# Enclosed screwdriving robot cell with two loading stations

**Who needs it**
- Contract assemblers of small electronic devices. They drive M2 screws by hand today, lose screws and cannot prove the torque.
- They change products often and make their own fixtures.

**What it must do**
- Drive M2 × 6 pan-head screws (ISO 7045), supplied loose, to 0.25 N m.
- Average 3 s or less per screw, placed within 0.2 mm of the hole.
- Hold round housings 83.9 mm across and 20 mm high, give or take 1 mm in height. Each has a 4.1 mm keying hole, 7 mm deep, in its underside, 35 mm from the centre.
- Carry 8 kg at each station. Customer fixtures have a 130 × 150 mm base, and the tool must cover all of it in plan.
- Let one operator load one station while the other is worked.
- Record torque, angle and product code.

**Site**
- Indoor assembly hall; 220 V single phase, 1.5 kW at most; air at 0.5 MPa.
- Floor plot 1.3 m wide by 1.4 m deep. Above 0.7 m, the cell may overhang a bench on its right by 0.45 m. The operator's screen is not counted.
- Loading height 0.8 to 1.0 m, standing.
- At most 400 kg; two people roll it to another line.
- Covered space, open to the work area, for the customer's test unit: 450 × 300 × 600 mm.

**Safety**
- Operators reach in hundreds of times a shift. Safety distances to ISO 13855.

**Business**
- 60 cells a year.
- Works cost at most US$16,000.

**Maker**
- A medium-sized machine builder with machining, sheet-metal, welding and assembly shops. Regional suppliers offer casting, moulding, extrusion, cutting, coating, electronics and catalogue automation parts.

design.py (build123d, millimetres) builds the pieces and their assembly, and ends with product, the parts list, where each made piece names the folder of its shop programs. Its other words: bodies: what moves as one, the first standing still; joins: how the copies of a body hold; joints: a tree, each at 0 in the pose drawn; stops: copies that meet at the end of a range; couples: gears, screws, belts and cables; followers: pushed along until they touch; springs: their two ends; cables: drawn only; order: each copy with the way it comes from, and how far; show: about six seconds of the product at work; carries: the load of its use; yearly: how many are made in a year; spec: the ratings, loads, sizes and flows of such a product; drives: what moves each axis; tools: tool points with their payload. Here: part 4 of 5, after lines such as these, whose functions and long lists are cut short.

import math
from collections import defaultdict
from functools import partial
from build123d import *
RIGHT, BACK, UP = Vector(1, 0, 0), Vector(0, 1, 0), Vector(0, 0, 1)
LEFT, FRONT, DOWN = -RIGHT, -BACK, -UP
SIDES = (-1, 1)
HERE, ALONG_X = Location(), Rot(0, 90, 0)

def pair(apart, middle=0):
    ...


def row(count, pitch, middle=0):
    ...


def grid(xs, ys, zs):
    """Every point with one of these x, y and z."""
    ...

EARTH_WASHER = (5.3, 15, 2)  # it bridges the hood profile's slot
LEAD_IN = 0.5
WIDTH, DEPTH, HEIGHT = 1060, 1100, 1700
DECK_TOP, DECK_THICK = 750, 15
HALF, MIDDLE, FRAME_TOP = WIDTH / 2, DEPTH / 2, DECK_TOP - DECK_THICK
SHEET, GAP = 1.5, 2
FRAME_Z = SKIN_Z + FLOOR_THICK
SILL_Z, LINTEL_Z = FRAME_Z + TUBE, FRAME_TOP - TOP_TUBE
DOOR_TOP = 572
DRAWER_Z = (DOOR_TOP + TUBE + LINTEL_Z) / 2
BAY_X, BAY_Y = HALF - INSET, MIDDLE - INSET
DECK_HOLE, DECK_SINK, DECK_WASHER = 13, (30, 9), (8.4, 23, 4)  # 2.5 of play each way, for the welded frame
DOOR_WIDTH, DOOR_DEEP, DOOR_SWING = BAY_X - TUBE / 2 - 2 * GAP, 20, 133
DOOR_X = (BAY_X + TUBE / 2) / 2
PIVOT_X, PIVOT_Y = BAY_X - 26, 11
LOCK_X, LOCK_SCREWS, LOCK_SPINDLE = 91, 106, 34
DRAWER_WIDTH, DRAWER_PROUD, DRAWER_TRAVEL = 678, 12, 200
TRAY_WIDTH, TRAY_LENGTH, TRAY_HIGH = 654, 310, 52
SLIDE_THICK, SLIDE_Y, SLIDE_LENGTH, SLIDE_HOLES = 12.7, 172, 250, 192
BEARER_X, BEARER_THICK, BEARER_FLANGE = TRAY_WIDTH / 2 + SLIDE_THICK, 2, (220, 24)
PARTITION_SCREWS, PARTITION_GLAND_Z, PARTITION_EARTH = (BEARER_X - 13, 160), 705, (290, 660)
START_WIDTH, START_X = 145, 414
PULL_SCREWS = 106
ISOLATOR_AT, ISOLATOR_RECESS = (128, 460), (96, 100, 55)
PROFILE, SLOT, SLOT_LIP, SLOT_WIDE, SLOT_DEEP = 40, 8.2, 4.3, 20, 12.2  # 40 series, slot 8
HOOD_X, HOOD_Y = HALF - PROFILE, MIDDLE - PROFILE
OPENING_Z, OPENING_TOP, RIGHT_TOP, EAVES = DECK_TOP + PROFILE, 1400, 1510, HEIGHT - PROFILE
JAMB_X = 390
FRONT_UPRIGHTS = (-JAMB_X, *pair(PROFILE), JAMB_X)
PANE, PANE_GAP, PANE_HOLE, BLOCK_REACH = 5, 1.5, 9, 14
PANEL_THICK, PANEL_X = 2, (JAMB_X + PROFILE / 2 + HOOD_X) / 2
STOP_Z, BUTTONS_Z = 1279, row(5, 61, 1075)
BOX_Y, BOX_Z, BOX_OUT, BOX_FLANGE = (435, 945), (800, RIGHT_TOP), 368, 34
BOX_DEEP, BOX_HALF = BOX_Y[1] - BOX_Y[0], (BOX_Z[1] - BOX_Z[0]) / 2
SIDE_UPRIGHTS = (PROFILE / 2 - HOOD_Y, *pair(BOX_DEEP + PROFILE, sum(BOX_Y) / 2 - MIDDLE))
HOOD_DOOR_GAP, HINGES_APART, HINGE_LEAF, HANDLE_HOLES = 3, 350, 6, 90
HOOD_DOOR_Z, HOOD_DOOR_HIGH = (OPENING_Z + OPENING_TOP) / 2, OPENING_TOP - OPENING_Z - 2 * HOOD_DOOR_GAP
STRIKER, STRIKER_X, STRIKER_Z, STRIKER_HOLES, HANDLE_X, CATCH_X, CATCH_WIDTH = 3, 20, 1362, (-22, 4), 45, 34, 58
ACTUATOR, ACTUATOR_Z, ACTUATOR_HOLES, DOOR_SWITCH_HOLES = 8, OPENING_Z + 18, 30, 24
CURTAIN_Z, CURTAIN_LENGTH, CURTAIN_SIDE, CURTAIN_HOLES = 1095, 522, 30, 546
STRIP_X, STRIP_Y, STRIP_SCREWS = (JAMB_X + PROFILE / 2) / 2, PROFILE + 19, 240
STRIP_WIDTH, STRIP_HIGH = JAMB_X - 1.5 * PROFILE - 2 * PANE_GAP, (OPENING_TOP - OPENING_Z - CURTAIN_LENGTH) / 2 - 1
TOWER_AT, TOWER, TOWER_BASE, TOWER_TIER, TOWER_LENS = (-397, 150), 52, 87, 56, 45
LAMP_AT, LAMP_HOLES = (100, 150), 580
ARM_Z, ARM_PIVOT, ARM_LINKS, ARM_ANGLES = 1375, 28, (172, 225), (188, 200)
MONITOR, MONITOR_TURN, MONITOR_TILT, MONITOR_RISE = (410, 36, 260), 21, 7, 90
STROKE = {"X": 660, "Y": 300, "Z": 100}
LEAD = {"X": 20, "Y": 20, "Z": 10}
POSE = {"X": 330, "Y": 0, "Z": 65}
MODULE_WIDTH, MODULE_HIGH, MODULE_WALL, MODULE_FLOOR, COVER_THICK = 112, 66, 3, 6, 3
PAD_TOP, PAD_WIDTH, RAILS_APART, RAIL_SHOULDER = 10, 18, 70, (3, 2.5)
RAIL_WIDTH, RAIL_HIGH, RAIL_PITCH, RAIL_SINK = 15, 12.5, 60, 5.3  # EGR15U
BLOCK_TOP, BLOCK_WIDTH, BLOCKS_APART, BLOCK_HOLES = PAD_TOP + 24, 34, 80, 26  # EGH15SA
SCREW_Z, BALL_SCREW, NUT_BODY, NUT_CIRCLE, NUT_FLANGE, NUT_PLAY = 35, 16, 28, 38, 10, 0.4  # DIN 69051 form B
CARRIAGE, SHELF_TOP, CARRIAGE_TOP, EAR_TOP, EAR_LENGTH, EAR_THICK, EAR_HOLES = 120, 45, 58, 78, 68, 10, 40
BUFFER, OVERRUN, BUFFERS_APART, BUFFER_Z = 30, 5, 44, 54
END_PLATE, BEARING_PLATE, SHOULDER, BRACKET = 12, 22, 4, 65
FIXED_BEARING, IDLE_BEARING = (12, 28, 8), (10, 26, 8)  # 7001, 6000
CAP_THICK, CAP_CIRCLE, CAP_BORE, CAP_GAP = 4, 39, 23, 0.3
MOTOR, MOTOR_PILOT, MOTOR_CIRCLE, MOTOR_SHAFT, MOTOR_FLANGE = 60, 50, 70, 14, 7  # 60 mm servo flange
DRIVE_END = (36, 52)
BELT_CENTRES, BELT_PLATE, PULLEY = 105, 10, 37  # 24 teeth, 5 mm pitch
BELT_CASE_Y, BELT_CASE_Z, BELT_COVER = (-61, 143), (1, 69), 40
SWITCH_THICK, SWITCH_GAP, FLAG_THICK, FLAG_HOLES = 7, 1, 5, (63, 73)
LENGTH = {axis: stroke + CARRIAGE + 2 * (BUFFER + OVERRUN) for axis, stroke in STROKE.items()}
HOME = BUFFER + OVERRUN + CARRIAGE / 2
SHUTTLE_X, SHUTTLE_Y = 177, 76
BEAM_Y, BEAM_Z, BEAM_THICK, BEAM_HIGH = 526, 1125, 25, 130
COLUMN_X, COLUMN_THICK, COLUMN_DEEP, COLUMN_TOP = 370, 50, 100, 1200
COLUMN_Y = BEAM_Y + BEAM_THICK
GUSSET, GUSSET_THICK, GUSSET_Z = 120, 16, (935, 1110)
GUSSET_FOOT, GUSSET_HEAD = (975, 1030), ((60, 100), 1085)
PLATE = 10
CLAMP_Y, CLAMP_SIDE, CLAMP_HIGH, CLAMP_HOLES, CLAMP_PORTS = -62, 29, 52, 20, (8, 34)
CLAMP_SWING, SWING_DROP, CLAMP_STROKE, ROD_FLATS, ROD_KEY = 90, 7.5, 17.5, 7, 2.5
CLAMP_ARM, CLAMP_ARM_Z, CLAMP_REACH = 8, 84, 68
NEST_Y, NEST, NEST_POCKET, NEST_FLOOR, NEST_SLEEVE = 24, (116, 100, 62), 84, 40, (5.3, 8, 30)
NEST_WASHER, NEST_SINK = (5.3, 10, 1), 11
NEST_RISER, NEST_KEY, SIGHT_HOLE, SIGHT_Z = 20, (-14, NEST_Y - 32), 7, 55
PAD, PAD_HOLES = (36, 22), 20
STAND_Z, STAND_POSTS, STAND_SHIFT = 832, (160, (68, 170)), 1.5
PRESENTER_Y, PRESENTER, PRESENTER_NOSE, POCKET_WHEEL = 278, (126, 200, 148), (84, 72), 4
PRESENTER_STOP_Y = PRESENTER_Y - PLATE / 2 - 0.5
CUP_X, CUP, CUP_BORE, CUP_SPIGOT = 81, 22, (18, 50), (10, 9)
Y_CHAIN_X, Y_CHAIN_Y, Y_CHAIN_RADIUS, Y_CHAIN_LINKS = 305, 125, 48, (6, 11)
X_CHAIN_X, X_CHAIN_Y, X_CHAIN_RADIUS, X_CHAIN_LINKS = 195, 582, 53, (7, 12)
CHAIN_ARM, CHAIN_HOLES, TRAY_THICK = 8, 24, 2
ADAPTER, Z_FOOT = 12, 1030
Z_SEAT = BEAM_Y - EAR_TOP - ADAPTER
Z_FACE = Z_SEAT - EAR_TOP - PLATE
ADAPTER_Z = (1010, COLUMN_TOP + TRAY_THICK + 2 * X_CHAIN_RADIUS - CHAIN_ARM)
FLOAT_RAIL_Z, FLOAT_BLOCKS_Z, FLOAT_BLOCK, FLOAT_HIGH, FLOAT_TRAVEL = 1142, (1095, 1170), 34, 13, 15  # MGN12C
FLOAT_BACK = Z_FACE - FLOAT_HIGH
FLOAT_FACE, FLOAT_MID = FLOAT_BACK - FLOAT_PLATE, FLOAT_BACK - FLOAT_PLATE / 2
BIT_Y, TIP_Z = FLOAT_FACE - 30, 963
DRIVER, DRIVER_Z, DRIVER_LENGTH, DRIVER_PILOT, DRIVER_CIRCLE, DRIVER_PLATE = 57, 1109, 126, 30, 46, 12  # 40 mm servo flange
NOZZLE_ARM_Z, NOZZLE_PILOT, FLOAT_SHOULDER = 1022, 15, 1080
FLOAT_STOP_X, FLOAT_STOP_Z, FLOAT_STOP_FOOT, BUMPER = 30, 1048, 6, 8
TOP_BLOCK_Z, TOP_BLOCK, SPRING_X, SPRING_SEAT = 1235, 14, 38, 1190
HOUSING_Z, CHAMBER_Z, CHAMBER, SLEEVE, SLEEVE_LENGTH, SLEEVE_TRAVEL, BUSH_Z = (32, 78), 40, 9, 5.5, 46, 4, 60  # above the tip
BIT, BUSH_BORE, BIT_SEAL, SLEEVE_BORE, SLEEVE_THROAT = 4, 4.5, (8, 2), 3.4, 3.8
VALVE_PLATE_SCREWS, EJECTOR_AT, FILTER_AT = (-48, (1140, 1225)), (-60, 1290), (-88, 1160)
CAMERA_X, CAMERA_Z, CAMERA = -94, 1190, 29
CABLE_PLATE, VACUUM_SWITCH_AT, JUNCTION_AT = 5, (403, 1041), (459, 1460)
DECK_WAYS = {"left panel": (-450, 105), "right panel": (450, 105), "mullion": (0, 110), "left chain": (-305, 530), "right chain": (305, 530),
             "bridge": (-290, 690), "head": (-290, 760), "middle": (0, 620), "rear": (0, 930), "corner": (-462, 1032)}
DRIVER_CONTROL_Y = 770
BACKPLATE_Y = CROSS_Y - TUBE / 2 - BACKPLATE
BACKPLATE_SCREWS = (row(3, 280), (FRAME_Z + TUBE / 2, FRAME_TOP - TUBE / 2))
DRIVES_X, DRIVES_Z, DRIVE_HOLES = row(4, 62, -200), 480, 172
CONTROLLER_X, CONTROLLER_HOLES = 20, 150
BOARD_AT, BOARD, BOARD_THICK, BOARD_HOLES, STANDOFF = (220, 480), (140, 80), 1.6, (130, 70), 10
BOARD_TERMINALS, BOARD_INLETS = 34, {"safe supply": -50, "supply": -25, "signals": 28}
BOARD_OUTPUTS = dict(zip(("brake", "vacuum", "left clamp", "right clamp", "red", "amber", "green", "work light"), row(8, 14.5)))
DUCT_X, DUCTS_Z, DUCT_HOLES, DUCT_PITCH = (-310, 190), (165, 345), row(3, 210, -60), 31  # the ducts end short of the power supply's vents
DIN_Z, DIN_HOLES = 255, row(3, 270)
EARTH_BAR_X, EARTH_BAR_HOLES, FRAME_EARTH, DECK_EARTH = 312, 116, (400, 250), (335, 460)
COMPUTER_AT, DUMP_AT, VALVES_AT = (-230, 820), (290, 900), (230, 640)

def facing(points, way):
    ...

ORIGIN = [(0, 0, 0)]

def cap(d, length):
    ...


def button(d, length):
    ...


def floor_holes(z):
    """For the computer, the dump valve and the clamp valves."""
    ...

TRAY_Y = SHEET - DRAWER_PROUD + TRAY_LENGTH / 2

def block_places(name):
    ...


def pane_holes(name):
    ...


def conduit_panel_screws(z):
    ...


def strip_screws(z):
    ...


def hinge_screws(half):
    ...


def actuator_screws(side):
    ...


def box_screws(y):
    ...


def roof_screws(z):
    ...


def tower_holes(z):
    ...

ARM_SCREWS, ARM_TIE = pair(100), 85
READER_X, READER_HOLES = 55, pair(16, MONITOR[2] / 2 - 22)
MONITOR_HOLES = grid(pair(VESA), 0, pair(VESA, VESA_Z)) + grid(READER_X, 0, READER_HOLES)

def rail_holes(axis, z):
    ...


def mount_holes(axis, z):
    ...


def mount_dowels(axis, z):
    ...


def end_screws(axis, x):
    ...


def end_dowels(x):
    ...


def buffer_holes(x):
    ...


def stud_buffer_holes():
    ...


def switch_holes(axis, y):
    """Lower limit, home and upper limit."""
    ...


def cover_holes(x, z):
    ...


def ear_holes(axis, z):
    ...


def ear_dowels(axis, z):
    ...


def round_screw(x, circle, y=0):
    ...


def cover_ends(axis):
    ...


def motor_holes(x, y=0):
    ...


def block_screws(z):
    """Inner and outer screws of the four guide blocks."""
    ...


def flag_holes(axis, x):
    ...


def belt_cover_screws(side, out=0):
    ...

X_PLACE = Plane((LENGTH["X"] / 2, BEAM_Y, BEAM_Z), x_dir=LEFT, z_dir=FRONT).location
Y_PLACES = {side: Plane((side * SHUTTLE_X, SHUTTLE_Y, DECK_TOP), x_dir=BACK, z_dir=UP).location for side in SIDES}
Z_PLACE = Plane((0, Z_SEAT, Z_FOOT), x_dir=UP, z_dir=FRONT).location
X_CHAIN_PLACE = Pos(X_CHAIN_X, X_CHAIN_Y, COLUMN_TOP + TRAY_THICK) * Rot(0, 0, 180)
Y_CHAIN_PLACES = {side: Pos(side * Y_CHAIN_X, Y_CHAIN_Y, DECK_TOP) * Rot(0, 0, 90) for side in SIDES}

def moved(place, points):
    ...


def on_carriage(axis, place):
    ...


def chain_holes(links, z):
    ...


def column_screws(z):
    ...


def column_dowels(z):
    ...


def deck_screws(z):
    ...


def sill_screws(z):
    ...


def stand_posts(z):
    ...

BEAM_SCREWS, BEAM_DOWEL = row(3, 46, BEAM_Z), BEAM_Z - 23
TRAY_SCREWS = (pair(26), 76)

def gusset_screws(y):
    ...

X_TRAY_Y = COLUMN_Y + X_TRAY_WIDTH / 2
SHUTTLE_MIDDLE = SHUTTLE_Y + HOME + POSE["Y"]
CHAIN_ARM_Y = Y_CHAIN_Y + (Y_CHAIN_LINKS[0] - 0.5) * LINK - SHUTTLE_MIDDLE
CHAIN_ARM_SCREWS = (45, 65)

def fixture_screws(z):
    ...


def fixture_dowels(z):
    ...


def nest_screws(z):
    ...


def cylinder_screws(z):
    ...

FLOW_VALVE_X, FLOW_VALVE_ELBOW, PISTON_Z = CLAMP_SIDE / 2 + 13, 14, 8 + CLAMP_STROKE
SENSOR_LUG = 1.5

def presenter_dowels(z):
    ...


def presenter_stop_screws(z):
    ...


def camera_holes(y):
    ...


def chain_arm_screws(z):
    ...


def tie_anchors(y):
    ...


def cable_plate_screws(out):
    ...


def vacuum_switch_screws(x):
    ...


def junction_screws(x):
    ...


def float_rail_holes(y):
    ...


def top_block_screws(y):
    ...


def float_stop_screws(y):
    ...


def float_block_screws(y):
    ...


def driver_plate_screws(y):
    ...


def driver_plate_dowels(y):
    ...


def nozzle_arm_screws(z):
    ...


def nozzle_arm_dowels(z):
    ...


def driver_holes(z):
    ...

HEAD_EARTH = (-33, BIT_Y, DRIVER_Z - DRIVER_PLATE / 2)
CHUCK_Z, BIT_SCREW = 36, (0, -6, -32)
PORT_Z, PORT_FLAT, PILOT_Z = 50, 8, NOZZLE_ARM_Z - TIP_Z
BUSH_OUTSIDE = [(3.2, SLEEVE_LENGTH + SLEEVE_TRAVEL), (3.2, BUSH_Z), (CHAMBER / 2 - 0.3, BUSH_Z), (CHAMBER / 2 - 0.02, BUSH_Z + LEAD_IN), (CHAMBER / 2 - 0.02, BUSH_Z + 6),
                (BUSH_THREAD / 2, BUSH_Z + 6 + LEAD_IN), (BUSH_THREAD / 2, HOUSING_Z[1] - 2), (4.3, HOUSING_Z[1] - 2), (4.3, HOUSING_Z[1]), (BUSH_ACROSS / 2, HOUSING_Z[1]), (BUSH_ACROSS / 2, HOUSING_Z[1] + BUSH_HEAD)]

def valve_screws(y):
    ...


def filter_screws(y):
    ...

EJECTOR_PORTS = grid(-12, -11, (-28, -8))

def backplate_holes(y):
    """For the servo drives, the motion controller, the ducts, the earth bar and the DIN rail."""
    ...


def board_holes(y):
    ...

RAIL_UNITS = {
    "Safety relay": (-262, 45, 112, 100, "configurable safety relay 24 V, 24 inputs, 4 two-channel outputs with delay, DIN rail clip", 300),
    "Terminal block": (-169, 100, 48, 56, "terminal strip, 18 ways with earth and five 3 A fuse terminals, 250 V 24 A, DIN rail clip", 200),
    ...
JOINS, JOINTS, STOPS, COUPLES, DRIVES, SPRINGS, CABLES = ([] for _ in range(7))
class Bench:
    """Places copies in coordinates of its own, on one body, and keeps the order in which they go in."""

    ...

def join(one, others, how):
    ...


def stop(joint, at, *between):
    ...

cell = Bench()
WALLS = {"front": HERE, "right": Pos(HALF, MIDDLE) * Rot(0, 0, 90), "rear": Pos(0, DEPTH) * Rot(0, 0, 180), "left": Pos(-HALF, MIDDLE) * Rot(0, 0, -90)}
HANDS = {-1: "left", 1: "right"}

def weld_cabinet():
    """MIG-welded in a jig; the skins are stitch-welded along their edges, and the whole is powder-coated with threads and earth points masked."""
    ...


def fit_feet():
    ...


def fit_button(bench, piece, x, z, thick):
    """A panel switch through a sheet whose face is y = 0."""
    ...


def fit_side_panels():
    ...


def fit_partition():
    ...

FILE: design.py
def fit_drawer():
    for x in pair(2 * START_X):
        fit_button(cell, "Push button", x, DRAWER_Z - 0.5, SHEET)
    moving = cell.at(body="drawer")
    for side in SIDES:
        place = Pos(side * BEARER_X, SLIDE_Y, DRAWER_Z) * Rot(0, 90 - 90 * side, 0)
        slide = cell.step([cell.copy("Slide channel", place), moving.copy("Slide runner", place)], UP * 150)
        cell.screw(button(4, 6), grid(side * (BEARER_X + BEARER_THICK), pair(SLIDE_HOLES, SLIDE_Y), DRAWER_Z), RIGHT * side)
    drawer = moving.aside(Pos(0, -DRAWER_PROUD, DRAWER_Z))
    front = drawer.put("Drawer front", HERE)
    tray = drawer.put("Drawer tray", Pos(0, TRAY_Y + DRAWER_PROUD, -TRAY_HIGH / 2) * Rot(90, 0, 0), BACK * 50)
    join(front, tray, "weld")  # TIG
    drawer.put("Drawer pull", HERE, FRONT * 40)
    drawer.screw(button(3, 5), grid(pair(PULL_SCREWS), SHEET, 0), BACK, 50)
    cell.fit("drawer", drawer, FRONT * 350)
    for side in SIDES:
        moving.screw(button(4, 6), grid(side * (TRAY_WIDTH / 2 - SHEET), pair(SLIDE_HOLES - 32, SLIDE_Y), DRAWER_Z), LEFT * side)
    join(tray, moving.put("Keyboard", Pos(0, 110, DRAWER_Z - TRAY_HIGH / 2 + SHEET), UP * 150), "rests")
    cell.joint("drawer", "slide", "drawer", (0, SLIDE_Y, DRAWER_Z), FRONT, (0, DRAWER_TRAVEL), holds_by=slide)


def hang_cabinet_doors():
    for name, top in (("front", DOOR_TOP), ("rear", LINTEL_Z)):
        wall, z = cell.at(WALLS[name]), (SILL_Z + top) / 2
        for side in SIDES:
            body = f"{name} {HANDS[side]} door"
            bench = wall.aside(body=body)
            leaf = bench.put(f"{name.capitalize()} door", Pos(side * DOOR_X, 0, z) * Rot(0, 90 - 90 * side, 0))
            bench.stud((side * (BAY_X - GAP), PIVOT_Y, z), LEFT * side, DOWN, leaf).lug()
            lock = bench.at(Pos(side * LOCK_X, 0, z))
            handle = lock.at(body=f"{body} lock")
            parts = lock.step([lock.copy("Lock housing"), handle.copy("Lock handle")], FRONT * 60)
            lock.screw(button(4, 6), grid(0, SHEET, pair(LOCK_SCREWS)), BACK)
            wall.fit(body, bench, FRONT * 100)
            wall.put("Pivot washer", Pos(side * PIVOT_X, PIVOT_Y, SILL_Z), FRONT * 40)  # the gap above the door takes up the frame's tolerance
            for level, face in ((SILL_Z, UP), (top, DOWN)):
                wall.screw("Pivot screw", (side * PIVOT_X, PIVOT_Y, level), face, 20, BACK * 55)
            wall.at(body=handle.body).put("Lock cam", Pos(side * LOCK_X, 0, z + LOCK_SPINDLE) * Rot(0, 90 - 90 * side, 0), BACK * 40, RIGHT * side * 330)
            wall.joint(body, "hinge", body, (side * PIVOT_X, PIVOT_Y, z), UP * side, (0, DOOR_SWING), after={handle.body: 90})
            lock.joint(handle.body, "hinge", handle.body, (0, 0, LOCK_SPINDLE), FRONT * side, (0, 90), holds_by=parts[:2])


def build_module(axis, name, place, on, moves):
    """One linear module, built aside without its cover. Gives its bench and its carriage."""
    end, middle, along = LENGTH[axis], HOME + POSE[axis], RIGHT * 120
    on_axis = lambda x, y=0: Pos(x, y, SCREW_Z) * ALONG_X
    fixed = Bench(place, on)
    turning = fixed.at(body=f"{name} screw")
    base = fixed.put(f"{axis} base", HERE)
    fixed.put_all(f"{axis} guide rail", grid(0, pair(RAILS_APART), PAD_TOP), UP * 80)
    fixed.screw(cap(4, 16), rail_holes(axis, PAD_TOP + RAIL_HIGH - RAIL_SINK), UP)

    slide = fixed.aside(Pos(middle, 0, 0), moves)
    saddle = slide.put("X carriage" if axis == "X" else "Carriage", HERE)
    slide.put_all("Guide block", grid(pair(BLOCKS_APART), pair(RAILS_APART), PAD_TOP), DOWN * 40)
    slide.screw(cap(4, 16), sum(block_screws(SHELF_TOP), []), UP)
    screw, nut = slide.step([turning.copy(f"{axis} ball screw", on_axis(0)), slide.copy(f"{axis} ball nut", Pos(CARRIAGE / 2, 0, SCREW_Z))], RIGHT * end)
    slide.screw(cap(5, 20), round_screw(CARRIAGE / 2 + NUT_FLANGE, NUT_CIRCLE), RIGHT)  # tightened last, when the screw in its bearings has centred the nut
    slide.dowel(ear_dowels(axis, EAR_TOP), UP, saddle)
    slide.put("X switch flag" if axis == "X" else "Switch flag", Pos(EAR_LENGTH / 2, 0, 0), along)
    slide.screw(cap(3, 10), flag_holes(axis, EAR_LENGTH / 2 + FLAG_THICK), RIGHT)
    fixed.fit(f"{name} slide", slide, RIGHT * (end + 20))

    for piece, x, thick, out in (("Bearing plate", end, BEARING_PLATE, RIGHT), ("End plate", 0, END_PLATE, LEFT)):
        fixed.dowel(end_dowels(x), out, base)
        if out == LEFT:
            rings = fixed.step([turning.copy("Idle bearing inner ring", on_axis(-IDLE_BEARING[2])), fixed.copy("Idle bearing outer ring", on_axis(-IDLE_BEARING[2]))], -along)
            join(screw, rings[0], "press")
        aside = fixed.aside(Pos(x, 0, 0))
        aside.put(f"X {piece.lower()}" if axis == "X" else piece, HERE)
        if out == LEFT:
            buffers = aside.put_all("Buffer", facing(buffer_holes(0), RIGHT), RIGHT * 40)
            aside.screw(cap(4, 16), buffer_holes(4 - thick), LEFT)
        else:
            studs = aside.put_all("Stud buffer", facing(stud_buffer_holes(), LEFT), LEFT * 40)
        fixed.fit(f"{name} {piece.lower()}", aside, out * 120)
        fixed.screw(cap(4, 16 if out == LEFT else 25), end_screws(axis, x + (thick - 4.5) * out.X), out)
    for x in (end + SHOULDER, end + SHOULDER + FIXED_BEARING[2]):
        fixed.step([turning.copy("Fixed bearing inner ring", on_axis(x)), fixed.copy("Fixed bearing outer ring", on_axis(x))], along)
    face = end + BEARING_PLATE
    turning.put("Bearing locknut", on_axis(end + SHOULDER + 2 * FIXED_BEARING[2]), along)
    fixed.put("Bearing cap", on_axis(face + CAP_GAP), along)
    fixed.screw(cap(3, 10), round_screw(face + CAP_GAP + CAP_THICK, CAP_CIRCLE), RIGHT)

    limits = (-POSE[axis] - OVERRUN, STROKE[axis] - POSE[axis] + OVERRUN)
    fixed.joint(name, "slide", moves, (middle, 0, BLOCK_TOP), RIGHT, limits)
    stop(name, limits[0], saddle, buffers[0])
    stop(name, limits[1], saddle, studs[0])
    fixed.joint(turning.body, "hinge", turning.body, (end + SHOULDER + FIXED_BEARING[2], 0, SCREW_Z), RIGHT)
    COUPLES.append({"follows": turning.body, "drive": name, "ratio": -360 / LEAD[axis], "between": [screw, nut], "unit": True})
    kind = "Brake servo" if axis == "Z" else "Servo"
    if axis == "X":
        spinning, at_motor = fixed.at(body="X rotor"), Pos(face, BELT_CENTRES, SCREW_Z) * Rot(0, 180, 0)
        fixed.put("Belt plate", Pos(face, 0, 0), along)
        fixed.screw(cap(5, 20), motor_holes(face + BELT_PLATE), RIGHT)
        motor, rotor = fixed.step([fixed.copy("Servo motor", at_motor), spinning.copy("Servo rotor", at_motor)], LEFT * 40, BACK * 120)
        fixed.screw(cap(5, 25), motor_holes(face + BELT_PLATE, BELT_CENTRES), RIGHT)
        fixed.screw("Nut M5", motor_holes(face - MOTOR_FLANGE, BELT_CENTRES), LEFT, 110)
        wheels = [turning.put("Pulley", on_axis(end + DRIVE_END[0]), along), spinning.put("Motor pulley", on_axis(end + DRIVE_END[0], BELT_CENTRES), along)]
        join(screw, wheels[0], "clamp")
        join(rotor, wheels[1], "clamp")
        belt = fixed.put("Belt", Pos(end + DRIVE_END[0] + 3, 0, SCREW_Z), in_place="wound")  # an endless belt, slipped on together with its pulleys
        fixed.put("Belt cover", Pos(face + BELT_COVER, sum(BELT_CASE_Y) / 2, sum(BELT_CASE_Z) / 2 + 0.5) * Rot(0, 0, 90), along)
        fixed.at(Pos(face, 0, 0)).screw(button(3, 8), belt_cover_screws(-1, SHEET), DOWN)
        fixed.joint("X rotor", "hinge", "X rotor", (face, BELT_CENTRES, SCREW_Z), RIGHT)
        COUPLES.append({"follows": "X rotor", "drive": turning.body, "between": wheels[::-1], "belt": belt})
    else:
        coupling = turning.put("Coupling", on_axis(end + DRIVE_END[0] + 2) * Rot(0, 0, 90), along)
        fixed.put("Motor bracket", Pos(face, 0, SCREW_Z) * Rot(-90 if axis == "Z" else 0, 0, 0) * Pos(0, 0, -SCREW_Z), along)  # on Z the window looks left, past the head
        at_motor = Pos(face + BRACKET, 0, SCREW_Z) * Rot(-90 if axis == "Z" else 90, 0, 0)
        motor, rotor = fixed.step([fixed.copy(f"{kind} motor", at_motor), turning.copy(f"{kind} rotor", at_motor)], along)
        fixed.screw(cap(5, 80), motor_holes(face + BRACKET + MOTOR_FLANGE), RIGHT)
        join(screw, coupling, "clamp")
        join(rotor, coupling, "clamp")
    # Thrust: 2 pi x motor torque / lead, at 88% (85% with the belt); three times as much at the peak
    rated = 340 if axis == "X" else 350
    DRIVES.append({"joint": name, "by": [motor, rotor], "rated": rated, "peak": 3 * rated, "speed": 300 if axis == "Z" else 800, "brake": axis == "Z"})

    side = FRONT if axis == "X" else BACK
    fixed.put_all("Axis switch", [Pos(p) * Rot(0, 0, 90 - 90 * side.Y) for p in switch_holes(axis, side.Y * MODULE_WIDTH / 2)], DOWN * 20, side * 40)
    fixed.screw(button(3, 10), switch_holes(axis, side.Y * (MODULE_WIDTH / 2 + SWITCH_THICK)), side)
    return fixed, saddle


def mount_module(bench, axis, name, place, on, moves, seat_copy):
    """Dowels a module to its seat, screws it down and closes it. Gives its carriage."""
    site = bench.at(place, on)
    site.locate(mount_dowels(axis, 0), UP, seat_copy, seat_copy)
    module, saddle = build_module(axis, name, place, on, moves)
    site.fit(f"{name} module", module, UP * 600)
    site.screw(cap(6, 16), mount_holes(axis, MODULE_FLOOR), UP, 80)
    site.put(f"{axis} cover", HERE, UP * 600)
    site.screw(button(3, 8), cover_holes(cover_ends(axis), MODULE_HIGH + COVER_THICK), UP)
    return saddle


def fit_controls():
    bench = cell.aside(Pos(0, BACKPLATE_Y, 0))
    drives, controller, ducts, earth, din = backplate_holes(-2)
    bench.put("Backplate", HERE)
    rail = bench.put("DIN rail", Pos(0, 0, DIN_Z), FRONT * 20)
    bench.screw(button(4, 6), [(x, -1, z) for x, _, z in din], FRONT)
    for name, (x, *_) in RAIL_UNITS.items():
        join(rail, bench.put(name, Pos(x, 0, DIN_Z), RIGHT * 650), "clamp")  # slid on from the end; in service each unclips from the front
    bench.put_all("Wire duct", grid(0, 0, DUCTS_Z), FRONT * 150)
    bench.put_all("Servo drive", grid(DRIVES_X, 0, DRIVES_Z), FRONT * 150)
    bench.put("Motion controller", Pos(CONTROLLER_X, 0, DRIVES_Z), FRONT * 200)
    bench.put("Earth bar", Pos(EARTH_BAR_X, 0, DIN_Z), FRONT * 200)
    bench.screw(button(4, 6), drives + controller + ducts + earth, FRONT)
    bench.screw("Board spacer", board_holes(0), FRONT, 20)
    bench.put("Output board", Pos(BOARD_AT[0], -STANDOFF, BOARD_AT[1]) * Rot(90, 0, 0), FRONT * 200)
    bench.screw(button(3, 5), board_holes(-STANDOFF - BOARD_THICK), FRONT)
    cell.fit("backplate", bench, FRONT * 10, UP * 700)
    cell.screw(button(5, 10), grid(BACKPLATE_SCREWS[0], BACKPLATE_Y, BACKPLATE_SCREWS[1]), FRONT, 200)
    for piece, at, holes in zip(("Computer", "Dump valve", "Clamp valves"), (COMPUTER_AT, DUMP_AT, VALVES_AT), floor_holes(FRAME_Z + 2)):
        cell.put(piece, Pos(*at, FRAME_Z), UP * 700)
        cell.screw(button(4, 8), holes, UP)


def fit_chain(bench, axis, place, moves, radius, links):
    fixed, moving = bench.at(place, "frame"), bench.at(place, moves)
    fixed.step([fixed.copy(f"{axis} drag chain run"), moving.copy(f"{axis} drag chain loop")], in_place="threaded")  # laid in link by link
    fixed.screw(button(4, 12 if axis == "X" else 10), chain_holes(links[1], 3), UP)
    if axis == "X":
        fixed.screw("Lock nut M4", chain_holes(links[1], -TRAY_THICK), DOWN, 20)
    moving.screw(button(4, 10), chain_holes(links[0], 2 * radius + 3), UP)


def fit_shuttle(table, deck, side):
    name = "Y1" if side < 0 else "Y2"
    body = f"{name} shuttle"
    mount_module(table, "Y", name, Y_PLACES[side], "frame", body, deck)
    shuttle, lift = table.at(Pos(side * SHUTTLE_X, SHUTTLE_MIDDLE, DECK_TOP + EAR_TOP), body), UP * 150
    plate = shuttle.put("Shuttle plate", HERE, lift)
    shuttle.screw(cap(5, 12), moved(Rot(0, 0, 90), ear_holes("Y", PLATE - 5.5)), UP)
    shuttle.dowel(fixture_dowels(PLATE), UP, plate)
    shuttle.put("Y chain arm", Pos(0, CHAIN_ARM_Y, PLATE) * Rot(0, 0, 90 - 90 * side), lift)
    shuttle.screw(cap(5, 16), grid([side * x for x in CHAIN_ARM_SCREWS], CHAIN_ARM_Y, PLATE + CHAIN_ARM), UP)
    shuttle.put("Fixture plate", Pos(0, 0, PLATE), lift)
    fixture = shuttle.at(Pos(0, 0, 2 * PLATE))
    fixture.screw(cap(5, 12), fixture_screws(-5.5), UP)
    fixture.put("Nest riser", HERE, lift)
    nest = fixture.put("Nest", HERE, lift)
    fixture.put_all("Nest sleeve", nest_screws(0), lift)
    fixture.put_all("Nest washer", nest_screws(NEST_SLEEVE[2]), lift)
    fixture.screw(cap(5, 40), nest_screws(NEST_SLEEVE[2] + NEST_WASHER[2]), UP, 80)
    fixture.dowel([(*NEST_KEY, NEST_FLOOR)], UP, nest)
    site = fixture.at(Pos(0, CLAMP_Y, 0))
    stroke, clamp = site.at(body=f"{name} clamp"), site.at(body=f"{name} swing")
    cylinder, piston, rod = site.step([site.copy("Clamp cylinder"), stroke.copy("Clamp piston", Pos(0, 0, PISTON_Z)), clamp.copy("Clamp rod")], lift)
    fixture.put("Work sensor", Pos(cylinder_screws(CLAMP_HIGH)[1]), lift)
    fixture.screw(cap(3, 60), [cylinder_screws(CLAMP_HIGH)[0], cylinder_screws(CLAMP_HIGH + SENSOR_LUG)[1]], UP)
    arm = clamp.aside(Pos(0, 0, CLAMP_ARM_Z))
    arm.put("Clamp arm", HERE)
    arm.put("Clamp pad", Pos(CLAMP_REACH, 0, 0), DOWN * 20)
    arm.screw(cap(4, 12), grid(pair(PAD_HOLES, CLAMP_REACH), 0, 5 - PLATE), DOWN)
    clamp.fit(f"{name} clamp arm", arm, lift)
    clamp.screw(cap(5, 16), (0, 0, CLAMP_ARM_Z + CLAMP_ARM), UP)
    site.joint(stroke.body, "slide", stroke.body, (0, 0, PISTON_Z), DOWN, (0, CLAMP_STROKE))
    # A cam groove in the cylinder turns the rod over the first 7.5 mm and then holds it; the swing is listed as a joint of its own
    stroke.joint(clamp.body, "hinge", clamp.body, (0, 0, PISTON_Z), UP, (0, CLAMP_SWING), holds_by=[piston, rod])
    DRIVES.append({"joint": stroke.body, "by": [cylinder, piston], "rated": 65, "peak": 80, "speed": 100})  # 151 mm2 at 0.5 and 0.6 MPa, less friction
    fit_chain(table, "Y", Y_CHAIN_PLACES[side], body, Y_CHAIN_RADIUS, Y_CHAIN_LINKS)


def fit_bridge(table, deck):
    columns = []
    for side in SIDES:
        foot = table.at(Pos(side * COLUMN_X, COLUMN_Y, 0))
        foot.dowel(column_dowels(DECK_TOP), UP, deck)
        columns.append(foot.put("Column", HERE, UP * 200))
        foot.screw(cap(8, 30), column_screws(FRAME_TOP), DOWN)
    table.locate(grid(pair(2 * COLUMN_X), COLUMN_Y, BEAM_DOWEL), FRONT, *columns)
    beam = table.put("Beam", HERE, FRONT * 600)
    table.screw(cap(8, 30), grid(pair(2 * COLUMN_X), BEAM_Y + 9, BEAM_SCREWS), FRONT)
    for side in SIDES:
        table.put("Gusset", Pos(side * (COLUMN_X - COLUMN_THICK / 2), COLUMN_Y + GUSSET_THICK / 2, 0) * Rot(0, 0, 90 + 90 * side), BACK * 600)
        table.screw(cap(6, 60), grid(side * (COLUMN_X + COLUMN_THICK / 2), COLUMN_Y + GUSSET_THICK / 2, GUSSET_FOOT), RIGHT * side)
    table.screw(cap(6, 25), gusset_screws(COLUMN_Y + GUSSET_THICK), BACK)
    mount_module(table, "X", "X", X_PLACE, "frame", "X carriage", beam)
    table.put("Chain tray", Pos(0, X_TRAY_Y, COLUMN_TOP) * Rot(90, 0, 0), UP * 100)
    table.screw(button(5, 10), grid([x + dx for x in pair(2 * COLUMN_X) for dx in TRAY_SCREWS[0]], COLUMN_Y + TRAY_SCREWS[1], COLUMN_TOP + TRAY_THICK), UP)

    cross = table.at(body="X carriage")
    aside = cross.aside()
    adapter = aside.put("Adapter plate", HERE)
    aside.put("Camera", Pos(CAMERA_X, Z_SEAT - CAMERA / 2, CAMERA_Z), FRONT * 50)
    aside.screw(cap(3, 16), camera_holes(Z_SEAT + ADAPTER), BACK)
    cross.fit("adapter", aside, FRONT * 500)
    cross.screw(cap(5, 16), moved(on_carriage("X", X_PLACE), ear_holes("X", EAR_TOP + ADAPTER - 5.5)), FRONT)
    cross.put("X chain arm", Pos(0, 0, ADAPTER_Z[1]), UP * 50)
    cross.screw(cap(5, 16), chain_arm_screws(ADAPTER_Z[1] + CHAIN_ARM), UP)
    fit_chain(table, "X", X_CHAIN_PLACE, cross.body, X_CHAIN_RADIUS, X_CHAIN_LINKS)
    mount_module(table, "Z", "Z", Z_PLACE, cross.body, "Z carriage", adapter)
    aside = cross.aside()
    aside.put("Cable plate", HERE)
    aside.put("Junction box", Pos(MODULE_WIDTH / 2, *JUNCTION_AT), LEFT * 30)
    aside.screw(button(3, 10), junction_screws(MODULE_WIDTH / 2 + CABLE_PLATE), RIGHT)
    cross.fit("cable plate", aside, RIGHT * 500)
    cross.screw(button(3, 8), cable_plate_screws(CABLE_PLATE), RIGHT)
    cross.put_all("Tie anchor", tie_anchors(Z_SEAT), RIGHT * 30)
    cross.screw(button(4, 10), tie_anchors(Z_SEAT - 2), FRONT)
    cross.unit(["Vacuum switch", "Vacuum display"], Pos(MODULE_WIDTH / 2 + CABLE_PLATE, *VACUUM_SWITCH_AT), RIGHT * 500)
    cross.screw(button(3, 6), vacuum_switch_screws(MODULE_WIDTH / 2 + CABLE_PLATE + 2.5), RIGHT)


def build_float(table):
    """The driver and its nozzle on the float plate."""
    slide = table.aside(body="float")
    plate = slide.put("Float plate", HERE)
    slide.dowel(driver_plate_dowels(FLOAT_FACE), FRONT, plate)
    slide.dowel(nozzle_arm_dowels(NOZZLE_ARM_Z + PLATE), DOWN, plate)
    slide.put_all("Float block", grid(0, Z_FACE, FLOAT_BLOCKS_Z), BACK * 30)
    slide.screw(cap(3, 8), float_block_screws(FLOAT_FACE + 3.3), FRONT)
    mount = slide.aside()
    mount.put("Driver plate", HERE)
    driver = mount.at(Pos(0, BIT_Y, DRIVER_Z))
    parts = driver.step([driver.copy(piece) for piece in ("Driver body", "Driver flange", "Driver cap")] + [driver.at(body="spindle").copy("Driver rotor")], UP * 60)
    driver.screw(cap(4, 20), driver_holes(-DRIVER_PLATE), DOWN)
    earth = mount.at(Plane(HEAD_EARTH, x_dir=BACK, z_dir=LEFT).location)
    earth.put("Earth lug", HERE, UP * 20)
    earth.screw(button(5, 10), (0, 0, 1), UP)
    slide.fit("driver", mount, FRONT * 50)
    slide.screw(cap(5, 16), driver_plate_screws(FLOAT_BACK), BACK)
    slide.put("Nozzle arm", Pos(0, 0, NOZZLE_ARM_Z), DOWN * 30)
    slide.screw(cap(4, 16), nozzle_arm_screws(NOZZLE_ARM_Z), DOWN)
    slide.put("Housing locknut", Pos(0, BIT_Y, NOZZLE_ARM_Z + PLATE), FRONT * 40)
    slide.at(body="spindle").put("Bit", Pos(0, BIT_Y, TIP_Z), DOWN * 130)
    driver.at(body="spindle").screw("Set screw", BIT_SCREW, FRONT, 40)
    driver.joint("spindle", "hinge", "spindle", (0, 0, 0), DOWN)
    DRIVES.append({"joint": "spindle", "by": [parts[0], parts[-1]], "rated": 0.32, "peak": 0.95, "speed": 18000})

    nozzle = slide.aside(Pos(0, BIT_Y, TIP_Z))
    housing = nozzle.put("Vacuum housing", HERE)
    sleeve = nozzle.at(body="sleeve").put("Vacuum sleeve", HERE, UP * 90)
    spring = nozzle.put("Sleeve spring", Pos(0, 0, SLEEVE_LENGTH), UP * 50)
    bush = nozzle.put("Seal bush", HERE, UP * 50)
    join(bush, nozzle.put("Bit seal", Pos(0, 0, BUSH_OUTSIDE[-1][1] - BIT_SEAL[1] - LEAD_IN), UP * 10), "press")
    nozzle.screw("Vacuum fitting", (-PORT_FLAT, 0, PORT_Z), LEFT, 20)
    slide.fit("nozzle", nozzle, DOWN * 100)
    nozzle.joint("sleeve", "slide", "sleeve", (0, 0, CHAMBER_Z), UP, (0, SLEEVE_TRAVEL))
    stop("sleeve", 0, sleeve, housing)
    stop("sleeve", SLEEVE_TRAVEL, sleeve, bush)
    SPRINGS.append({"copy": spring, "from": ["sleeve", nozzle.point(0, 0, SLEEVE_LENGTH)], "to": ["float", nozzle.point(0, 0, BUSH_Z)]})
    return slide


def fit_head(table):
    head, out, top = table.at(body="Z carriage"), FRONT * 400, TOP_BLOCK_Z + TOP_BLOCK
    head.put("Z plate", HERE, out)
    head.screw(cap(5, 12), moved(on_carriage("Z", Z_PLACE), ear_holes("Z", EAR_TOP + PLATE - 5.5)), FRONT)
    head.put("Float rail", Pos(0, Z_FACE, 0), out)
    head.screw(cap(3, 10), float_rail_holes(Z_FACE - 3.5), FRONT)
    head.put("Float stop", HERE, out)
    head.screw(button(4, 12), float_stop_screws(Z_FACE - FLOAT_STOP_FOOT), FRONT)
    rest = head.put("Float bumper", Pos(FLOAT_STOP_X, FLOAT_MID, FLOAT_SHOULDER - BUMPER), UP * 20)
    face = Z_FACE - CABLE_PLATE
    head.put("Valve plate", HERE, out)
    head.screw(button(4, 12), grid(VALVE_PLATE_SCREWS[0], face, VALVE_PLATE_SCREWS[1]), FRONT)
    head.put("Vacuum ejector", Pos(EJECTOR_AT[0], face, EJECTOR_AT[1]), out)
    head.screw(cap(3, 25), valve_screws(face - 22), FRONT)
    head.at(Pos(EJECTOR_AT[0], face, EJECTOR_AT[1])).screw("Vacuum fitting", EJECTOR_PORTS, LEFT, 20)
    head.put("Vacuum filter", Pos(FILTER_AT[0], face, FILTER_AT[1]), out)
    head.screw(button(3, 6), filter_screws(face - 2.5), FRONT)
    head.fit("float", build_float(table), UP * 155, out)
    spring = head.put("Float spring", Pos(SPRING_X, FLOAT_MID, SPRING_SEAT), UP * 400)
    top_block = head.put("Top block", HERE, UP * 400)
    head.screw(cap(5, 25), top_block_screws(FLOAT_FACE + 4.5), FRONT, 40)
    head.put("Spring guide", Pos(SPRING_X, FLOAT_MID, top), UP * 400)
    head.step([head.copy("Height probe", Pos(0, FLOAT_MID, top)), head.at(body="probe").copy("Probe plunger", Pos(0, FLOAT_MID, top))], UP * 400)
    head.joint("probe", "slide", "probe", (0, FLOAT_MID, top), UP, (0, FLOAT_TRAVEL))
    head.joint("float", "slide", "float", (0, FLOAT_BACK, FLOAT_RAIL_Z), UP, (0, FLOAT_TRAVEL))
    stop("float", 0, "Float plate-1", rest)
    stop("float", FLOAT_TRAVEL, "Float plate-1", top_block)
    SPRINGS.append({"copy": spring, "from": ["float", [SPRING_X, FLOAT_MID, SPRING_SEAT]], "to": [head.body, [SPRING_X, FLOAT_MID, TOP_BLOCK_Z]]})

def fit_presenter(table):
    table.put_all("Stand post", stand_posts(DECK_TOP), UP * 100)
    table.screw(cap(6, 25), stand_posts(FRAME_TOP), DOWN)
    stand = table.aside(Pos(0, 0, STAND_Z))
    plate = stand.put("Stand plate", HERE)
    stand.dowel(presenter_dowels(PLATE), UP, plate)
    stand.put("Presenter stop", Pos(0, PRESENTER_STOP_Y, PLATE), FRONT * 30)
    stand.put("Calibration post", Pos(CUP_X, BIT_Y, PLATE), UP * 30)
    stand.screw(cap(4, 16), presenter_stop_screws(0) + [(CUP_X, BIT_Y, 0)], DOWN)
    table.fit("stand", stand, UP * 250)
    top, keys = table.at(Pos(0, 0, STAND_Z + PLATE)), Pos(30, PRESENTER_Y + PRESENTER_NOSE[0], 120)
    top.screw(cap(6, 20), stand_posts(0), UP)
    parts = [top.copy("Presenter"), top.copy("Presenter separator"), top.copy("Presenter keypad", keys), top.copy("Presenter display", keys)]
    top.step(parts + [top.copy(f"Presenter {HANDS[side]} side", Pos(side * (PRESENTER[0] / 2 + 1), 0, 0)) for side in SIDES], UP * 250)
    join(plate, [parts[0], top.put("Reject cup", Pos(-CUP_X, BIT_Y, 0), UP * 160)], "rests")


def fit_deck():
    table = cell.aside()
    deck = table.put("Deck", HERE)
    table.put_all("Deck grommet", [(x, y, DECK_TOP) for x, y in DECK_WAYS.values()], UP * 30)
    table.put("Earth lug", Pos(*DECK_EARTH, FRAME_TOP - 1), DOWN * 20)
    table.screw(button(5, 10), (*DECK_EARTH, FRAME_TOP - 1), DOWN)
    table.put("Driver controller", Pos(0, DRIVER_CONTROL_Y, DECK_TOP), UP * 30)
    table.screw(button(5, 10), grid(0, pair(180, DRIVER_CONTROL_Y), DECK_TOP + 2), UP)
    for side in SIDES:
        fit_shuttle(table, deck, side)
    fit_presenter(table)
    fit_bridge(table, deck)
    fit_head(table)
    cell.fit("deck", table, UP * 100)
    cell.put_all("Deck washer", deck_screws(DECK_TOP - DECK_SINK[1]), UP * 30)
    cell.screw(button(8, 20), deck_screws(DECK_TOP - DECK_SINK[1] + DECK_WASHER[2]), UP, 30)


def twist_in(bench, piece, place, *path):
    """Goes into a slot lengthwise, and locks with a quarter turn."""
    at = bench.at(place)
    return at.put(piece, HERE, UP * 9, *path, turn={"at": at.point(0, 0, 0), "axis": at.way(UP), "angle": 90})


def slot_nuts(bench, points, face, slot):
    for point in points:
        twist_in(bench, "Hammer nut", Plane(point, x_dir=slot, z_dir=face).location)


MEMBERS = []
HOOD_EARTH = Plane((0, DEPTH - PROFILE, DECK_TOP + PROFILE / 2), x_dir=RIGHT, z_dir=FRONT).location


def member(bench, piece, length, place, *path):
    """A profile with a connector in each end, whose bolt slides into the slot of its neighbour."""
    aside = bench.aside(place)
    bar = aside.put(piece, HERE)
    for turn in (0, 180):
        end = aside.at(Rot(0, 0, turn) * Pos(-length / 2, 0, 0))
        end.put("Anchor", HERE, UP * PROFILE)
        end.screw("Anchor bolt", (-SLOT_LIP, 0, 0), LEFT, PROFILE)
    bench.fit(bar.lower(), aside, *path)
    MEMBERS.append((bar, aside.place.inverse(), length))


def member_at(point):
    """The profile that this point lies in."""
    for bar, inverse, length in MEMBERS:
        x, y, z = (inverse * Pos(*point)).position
        if abs(x) < length / 2 and max(abs(y), abs(z)) < PROFILE / 2:
            return bar


def fit_hood_frame():
    hood, middle = cell.aside(), PROFILE / 2
    uprights = {"front": zip(FRONT_UPRIGHTS, (90, -90, 90, -90)), "right": zip(SIDE_UPRIGHTS, (90, 90, -90))}
    rails = {name: ("Hood side rail", 2 * HOOD_Y) if name in HANDS.values() else ("Hood cross rail", 2 * HOOD_X) for name in WALLS}
    for name, (rail, length) in rails.items():
        wall, top = hood.aside(WALLS[name] * Pos(0, middle, 0)), RIGHT_TOP if name == "right" else OPENING_TOP
        member(wall, "Hood sill" if name in HANDS.values() else rail, length, Pos(0, 0, DECK_TOP + middle) * Rot(180, 0, 0))
        for x, turn in uprights.get(name, ()):
            member(wall, "Side upright" if name == "right" else "Front upright", top - OPENING_Z, Pos(x, 0, (OPENING_Z + top) / 2) * Rot(0, turn, 0), RIGHT * DEPTH)
        member(wall, rail, length, Pos(0, 0, top + middle), RIGHT * DEPTH)
        hood.fit(f"{name} wall", wall, UP * 900)
    for x, y, z in grid(pair(WIDTH - PROFILE), pair(DEPTH - PROFILE, MIDDLE), (DECK_TOP + HEIGHT) / 2):
        place = Pos(x, y, z) * ALONG_X
        MEMBERS.append((hood.put("Hood post", place, UP * 960), place.inverse(), HEIGHT - DECK_TOP))
    for name, (rail, length) in rails.items():
        member(hood.at(WALLS[name]), rail, length, Pos(0, middle, EAVES + middle), UP * 60)
    cell.fit("hood frame", hood, UP * 900)
    for side in SIDES:
        cell.screw(cap(5, 40), [p for p in sill_screws(OPENING_Z - SLOT_DEEP) if p[0] * side > 0], UP, 60, RIGHT * side * 60)
    earth = cell.at(HOOD_EARTH)
    slot_nuts(earth, ORIGIN, UP, RIGHT)
    earth.put("Earth washer", HERE, UP * 20)
    earth.put("Earth lug", Pos(0, 0, EARTH_WASHER[2]) * Rot(0, 0, 90), UP * 20)
    earth.screw(button(5, 12), (0, 0, EARTH_WASHER[2] + 1), UP)


def fit_infill(wall, name, holder, screw):
    for place in block_places(name):
        join(member_at(wall.at(place).point(0, 0, -SLOT_LIP)), twist_in(wall, holder, place, FRONT * 60), "clamp")
    wall.put(name, HERE, FRONT * 60)
    wall.screw(screw, pane_holes(name), FRONT, 20)


def fit_front():
    for x, turn in ((-JAMB_X, 0), (-PROFILE / 2, 180), (PROFILE / 2, 0), (JAMB_X, 180)):
        slot_nuts(cell, grid(x, PROFILE, pair(CURTAIN_HOLES, CURTAIN_Z)), BACK, UP)
        cell.unit(["Light curtain", "Curtain window"], Pos(x, PROFILE, CURTAIN_Z) * Rot(0, turn, 0), BACK * 2, UP * 900)
        cell.screw(button(5, 10), grid(x, PROFILE + 3, pair(CURTAIN_HOLES, CURTAIN_Z)), BACK, 45)
    for x in pair(2 * STRIP_X):
        station = cell.at(Pos(x, 0, 0))
        for z, face, turn in ((OPENING_Z, UP, Rot(0, 0, 180)), (OPENING_TOP, DOWN, Rot(180, 0, 0))):
            slot_nuts(station, strip_screws(z), face, RIGHT)
            station.put("Curtain strip", Pos(0, STRIP_Y, z + face.Z * STRIP_HIGH / 2) * turn, FRONT * 100)
            station.screw(button(5, 10), strip_screws(z + face.Z * SHEET), face, 20, FRONT * 80)
    fit_infill(cell, "Button panel", "Panel block", button(3, 8))
    jamb, legs = cell.at(Pos(-PANEL_X, 0, 0)), ((OPENING_Z, UP), (OPENING_TOP, DOWN))
    for z, face in legs:
        slot_nuts(jamb, conduit_panel_screws(z), face, RIGHT)
    jamb.put("Conduit panel", Pos(0, 0, HOOD_DOOR_Z), FRONT * 60)
    for z, face in legs:
        jamb.screw(button(5, 10), conduit_panel_screws(z + face.Z * PANEL_THICK), face, 20, BACK * 60)
    for z in BUTTONS_Z:  # from below: stop, reset, retry, computer, light
        fit_button(cell, "Computer button" if z == BUTTONS_Z[3] else "Push button", PANEL_X, z, PANEL_THICK)
    cell.put("Stop guard", Pos(PANEL_X, 0, STOP_Z) * Rot(90, 0, 0), FRONT * 40)
    fit_button(cell, "Emergency stop button", PANEL_X, STOP_Z, PANEL_THICK)
    cell.put("Panel grommet", Pos(-PANEL_X, 0, STOP_Z) * Rot(90, 0, 0), FRONT * 20)


def hang_hood_doors():
    for name, half in (("left", HOOD_Y), ("rear", HOOD_X)):
        wall = cell.at(WALLS[name])
        for k, side in enumerate(SIDES, 1):
            body, catch_at = f"{name} hood door {k}", (side * CATCH_X, PROFILE, OPENING_TOP + PROFILE / 2)
            slot_nuts(wall, [catch_at], BACK, RIGHT)
            catch = wall.put("Magnet catch", Pos(side * CATCH_X, 0, OPENING_TOP), BACK * 40, UP * 350)
            wall.at(Pos(0, 4, 0)).screw(button(5, 12), catch_at, BACK)
            sill, feet = wall.at(Pos(side * CATCH_X, 0, OPENING_Z)), grid(pair(DOOR_SWITCH_HOLES), PROFILE / 2, 0)
            slot_nuts(sill, feet, UP, RIGHT)
            sill.put("Door switch", HERE, FRONT * 60)
            sill.at(Pos(0, 0, 3)).screw(button(5, 10), feet, UP, 40)
            posts = grid(side * (half + PROFILE / 2), 0, pair(HINGES_APART, HOOD_DOOR_Z))
            slot_nuts(wall, posts, FRONT, UP)
            door = wall.aside(body=body)
            door.put(f"{name.capitalize()} hood door", HERE if side > 0 else Pos(0, PANE, 0) * Rot(0, 0, 180))
            for z in pair(HINGES_APART, HOOD_DOOR_Z):
                place = Pos(side * half, 0, z) * Rot(0, 90 - 90 * side, 0)
                door.step([wall.copy("Hinge frame leaf", place), door.copy("Hinge door leaf", place)], FRONT * 20)
            door.put("Door handle", Pos(side * HANDLE_X, 0, HOOD_DOOR_Z), FRONT * 20)
            door.screw(button(5, 10), [(side * x, y, z) for x, y, z in hinge_screws(half) + grid(HANDLE_X, PANE, pair(HANDLE_HOLES, HOOD_DOOR_Z))], BACK)
            striker = door.put("Striker plate", Pos(side * STRIKER_X, PANE + STRIKER * (side < 0), STRIKER_Z) * Rot(0, 0, 90 - 90 * side), BACK * 20)
            door.screw(button(3, 8), grid(side * STRIKER_X, 0, [STRIKER_Z + z for z in STRIKER_HOLES]), FRONT)
            door.put("Door actuator", Pos(side * CATCH_X, PANE, ACTUATOR_Z), BACK * 20)
            door.screw(button(4, 10), actuator_screws(side), FRONT)
            wall.fit(body, door, FRONT * 60)
            wall.at(Pos(0, -HINGE_LEAF / 2, 0)).screw(button(5, 10), posts, FRONT)
            opens = 98 if (name, side) == ("left", 1) else 180  # the foremost door meets the monitor arm
            wall.joint(body, "hinge", body, (side * half, -HINGE_LEAF, HOOD_DOOR_Z), UP * side, (0, opens), holds_by=[catch, striker])


def fit_side_box():
    wall = cell.at(WALLS["right"] * Pos(sum(BOX_Y) / 2 - MIDDLE, 0, sum(BOX_Z) / 2))
    for lid, turn in (("Side box bottom", 180), ("Side box top", 0)):
        site = wall.at(Rot(0, turn, 0) * Pos(0, 0, (BOX_HALF + 1) / 2))
        slot_nuts(site, box_screws(0), FRONT, UP)
        half = site.aside()
        shell = half.put("Side box shell", Pos(0, -BOX_OUT, 0))
        join(shell, half.put(lid, Pos(0, -BOX_OUT / 2, (BOX_HALF - 1) / 2) * Rot(90, 0, 0), UP * 50), "weld")  # TIG, ground flush
        site.fit(lid.lower(), half, FRONT * 60)
        site.screw(cap(5, 10), box_screws(-SHEET), FRONT)


def fit_roof():
    for points, slot in zip(roof_screws(HEIGHT), (RIGHT, BACK)):
        slot_nuts(cell, points, UP, slot)
    roof = cell.aside(Pos(0, 0, HEIGHT))
    roof.put("Roof", HERE)
    tower = roof.at(Pos(*TOWER_AT, SHEET))
    tower.step([tower.copy("Tower light")] + [tower.copy(lens, Pos(0, 0, TOWER_BASE + k * TOWER_TIER)) for k, lens in enumerate(("Green lens", "Amber lens", "Red lens"))], UP * 20)
    tower.screw(button(4, 8), tower_holes(-SHEET), DOWN)
    roof.put("Work light", Pos(*LAMP_AT, 0), DOWN * 20)
    roof.screw(button(4, 8), grid(pair(LAMP_HOLES, LAMP_AT[0]), LAMP_AT[1], SHEET), UP)
    cell.fit("roof", roof, UP * 80)
    cell.screw(button(5, 10), sum(roof_screws(HEIGHT + SHEET), []), UP)


SHOULDER_PLACE = Pos(-HALF - ARM_PIVOT, PROFILE / 2, ARM_Z)
INNER_PLACE = SHOULDER_PLACE * Rot(0, 0, ARM_ANGLES[0])
OUTER_PLACE = INNER_PLACE * Pos(ARM_LINKS[0], 0, 0) * Rot(0, 0, ARM_ANGLES[1] - ARM_ANGLES[0])
BALL_PLACE = OUTER_PLACE * Pos(ARM_LINKS[1], 0, MONITOR_RISE) * Rot(0, 0, MONITOR_TURN - ARM_ANGLES[1]) * Rot(MONITOR_TILT, 0, 0) * Rot(0, -2, 0)
MONITOR_PLACE = BALL_PLACE * Pos(0, -40, 0)


def fit_monitor():
    holes = grid(ARM_PIVOT, 0, ARM_SCREWS)
    bracket, inner, outer = cell.at(SHOULDER_PLACE), cell.at(INNER_PLACE, "monitor arm"), cell.at(OUTER_PLACE, "monitor link")
    slot_nuts(bracket, holes, LEFT, UP)
    arm = bracket.step([bracket.copy("Arm bracket"), inner.copy("Inner arm link"), outer.copy("Outer arm link"), cell.at(body="monitor").copy("Arm head", BALL_PLACE)], LEFT * 60)
    bracket.at(Pos(-6, 0, 0)).screw(cap(5, 16), holes, LEFT)
    join(arm[1], inner.put("Cable tie", Pos(ARM_TIE, 0, 0), in_place="tied"), "tie")
    screen = cell.at(MONITOR_PLACE, "monitor")
    screen.unit(["Monitor", "Monitor screen"], HERE, FRONT * 60)
    screen.put("Code reader", Pos(READER_X, 0, 0), BACK * 60)
    screen.screw(button(4, 10), [(x, 4, z) for x, _, z in MONITOR_HOLES], BACK)
    bracket.joint("monitor arm", "hinge", inner.body, (0, 0, 0), UP, (-100, 100), holds_by=arm[:2])
    inner.joint(outer.body, "hinge", outer.body, (ARM_LINKS[0], 0, 45), UP, (-138, 76), holds_by=arm[1:3])
    outer.joint("monitor", "ball", screen.body, (ARM_LINKS[1], 0, MONITOR_RISE), UP, range={"tilt": [-9, 9], "lean": [-9, 9], "turn": [-180, 4]}, holds_by=arm[2:])


weld_cabinet()
fit_side_panels()
fit_feet()
fit_controls()
fit_partition()
fit_drawer()
hang_cabinet_doors()
fit_deck()
fit_hood_frame()
fit_front()
hang_hood_doors()
for _wall, _pane in (("front", "Front pane"), ("rear", "Front pane"), ("left", "Left pane"), ("right", "Right pane"), ("right", "Side pane"), ("right", "Narrow pane")):
    fit_infill(cell.at(WALLS[_wall]), _pane, "Pane block", "Pane screw")
fit_side_box()
fit_roof()
fit_monitor()


# ---------------------------------------------------------------- cables and air tubes

DARK, GREY, RED, EARTH, AIR, VACUUM = "black rubber", "#8b8d90 rubber", "#c0281e rubber", "#9fc02a rubber", "black plastic", "#e9e6df plastic"
BEND_RADIUS = 3.3  # diameters
LANES = [(8 * a, 8 * b, 8 * ((a + b + 1) % 3 - 1)) for a, b in ((-1, -1), (1, 1), (-1, 1), (1, -1), (0, -1), (0, 1), (-1, 0), (1, 0), (0, 0))]


def to(x=None, y=None, z=None, on=None):
    """The next corner of a cable: the coordinates that change, and the body that carries it from there."""
    return x, y, z, on


def stations(d, start, moves, body):
    """Points and directions along straight runs with round corners."""
    points, bodies = [Vector(start)], [body]
    for *place, on in moves:
        points.append(Vector(*(old if new is None else new for old, new in zip(points[-1], place))))
        bodies.append(on or bodies[-1])
    ways = [(b - a).normalized() for a, b in zip(points, points[1:])]
    through = [(body, points[0], ways[0])]
    for on, corner, before, after in zip(bodies[1:], points[1:], ways, ways[1:]):
        cut = BEND_RADIUS * d * math.tan(math.radians(before.get_angle(after)) / 2)
        through += [(on, corner - before * cut, before), (on, corner + after * cut, after)] if cut > 0.2 else [(on, corner, after)]
    return through + [(bodies[-1], points[-1], ways[-1])]


def drape(d, finish, *through):
    """A cable that hangs freely through (body, point, direction)."""
    CABLES.append({"d": d, "finish": finish, "through": [[on, [round(v, 1) for v in point], [round(v, 3) for v in Vector(way).normalized()]] for on, point, way in through]})


def lay(d, finish, start, *moves, body="frame", then=()):
    drape(d, finish, *stations(d, start, moves, body), *then)


def lanes(*moves):
    """A way that several cables share; each takes the next lane."""
    return iter([[to(*(v if v is None else v + shift for v, shift in zip(move, lane))) for move in moves] for lane in LANES])


LOOM_Z, PLUG_Y, CONTROL_Y, BOARD_Y, DUCT_Y = 588, BACKPLATE_Y - 160, BACKPLATE_Y - 50, BACKPLATE_Y - STANDOFF - BOARD_THICK, row(4, 7, BACKPLATE_Y - 20)
PLUGS_Z = row(3, 42, DRIVES_Z)
DRIVE_AT = dict(zip(("X", "Z", "Y1", "Y2"), DRIVES_X))
RISERS = {name: lanes(to(y=front), to(z=LOOM_Z), to(x=side), to(y=DECK_WAYS[name][1]), *([to(x=DECK_WAYS[name][0])] if side != DECK_WAYS[name][0] else []))
          for name, front, side in (("left chain", 160, -365), ("bridge", 135, -392), ("head", 110, -419), ("corner", 160, -462), ("left panel", 60, -450),
                                    ("right chain", 160, 365), ("middle", 135, 392), ("rear", 110, 419), ("right panel", 60, 450))}
RISERS["mullion"] = iter([to(y=180 + x), to(z=LOOM_Z), to(x=x), to(y=338), to(z=PARTITION_GLAND_Z), to(y=DECK_WAYS["mullion"][1])] for x in pair(5))
# Free terminals on the motion controller, the safety relay, the terminal block, the earth bar and the output board
INPUTS = iter(grid(row(10, 7, CONTROLLER_X), CONTROL_Y, [z + dz for z in PLUGS_Z for dz in pair(14)]))
SAFETY = iter(grid(row(5, 8, RAIL_UNITS["Safety relay"][0]), BACKPLATE_Y - RAIL_UNITS["Safety relay"][2], row(5, 9, DIN_Z)))
TERMINALS = iter(grid(row(8, 11, RAIL_UNITS["Terminal block"][0]), BACKPLATE_Y - RAIL_UNITS["Terminal block"][2], DIN_Z))
*EARTH_WAYS, HEAD_EARTH_WAY = row(14, 7, DIN_Z)
OUTPUTS = {name: (BOARD_AT[0] + x, BOARD_Y, BOARD_AT[1] - BOARD_TERMINALS) for name, x in BOARD_OUTPUTS.items()}


def terminal(name, side, dx=0):
    """x and z of a terminal on top of (1) or under (-1) a unit on the DIN rail."""
    x, _, _, high, *_ = RAIL_UNITS[name]
    return x + dx * DUCT_PITCH, DIN_Z + side * high / 2


def wire_backplate():
    breaker, filtered = terminal("Circuit breaker", -1), terminal("Mains filter", -1)
    jumpers = [(5, terminal("Circuit breaker", 1), terminal("Mains filter", 1)), (5, filtered, terminal("Contactor pair", -1, 1)),
               (5, filtered, terminal("Terminal block", -1, 1)), (5, filtered, terminal("Power supply", -1, -0.55)),
               (4, terminal("Power supply", 1, 0.45), terminal("Terminal block", 1, -1)), (4, terminal("Terminal block", 1), terminal("Safety relay", 1)),
               (4, terminal("Safety relay", -1), terminal("Contactor pair", -1, -1)), (4, terminal("Terminal block", 1, 1), (17, DRIVES_Z - CONTROLLER_HOLES / 2 + 8))]
    jumpers += [(5, terminal("Contactor pair", 1), (x, DRIVES_Z - DRIVE_HOLES / 2 + 8)) for x in DRIVES_X]
    for k, (d, (x, z), (end_x, end_z)) in enumerate(jumpers):
        lay(d, DARK if d > 4 else GREY, (x, DUCT_Y[k % 4] - 1.5, z), to(z=DUCTS_Z[z > DIN_Z] + 6 * (k // 4 - 1)), to(x=end_x), to(z=end_z))
    lay(7, DARK, (440, ISOLATOR_AT[0], ISOLATOR_AT[1] - 23), to(z=160), to(y=335), to(x=breaker[0]), to(z=breaker[1]))
    for k, x in enumerate(DRIVES_X):
        lay(5, GREY, next(INPUTS), to(y=155 + 7 * k), to(x=x, z=PLUGS_Z[2]), to(y=PLUG_Y))
        lay(4, GREY, next(SAFETY), to(y=145), to(x=x, z=PLUGS_Z[2] - 9), to(y=PLUG_Y))  # safe torque off
    lay(4, GREY, next(INPUTS), to(y=215), to(x=(port := next(SAFETY))[0] + 120, z=port[2]), to(x=port[0]), to(y=port[1]))
    for start, x, y in ((next(TERMINALS), BOARD_INLETS["supply"], 255), (next(SAFETY), BOARD_INLETS["safe supply"], 220), (next(INPUTS), BOARD_INLETS["signals"], 280)):
        lay(5, GREY, start, to(y=y), to(x=110), to(x=BOARD_AT[0] + x, z=BOARD_AT[1] + BOARD_TERMINALS), to(y=BOARD_Y))
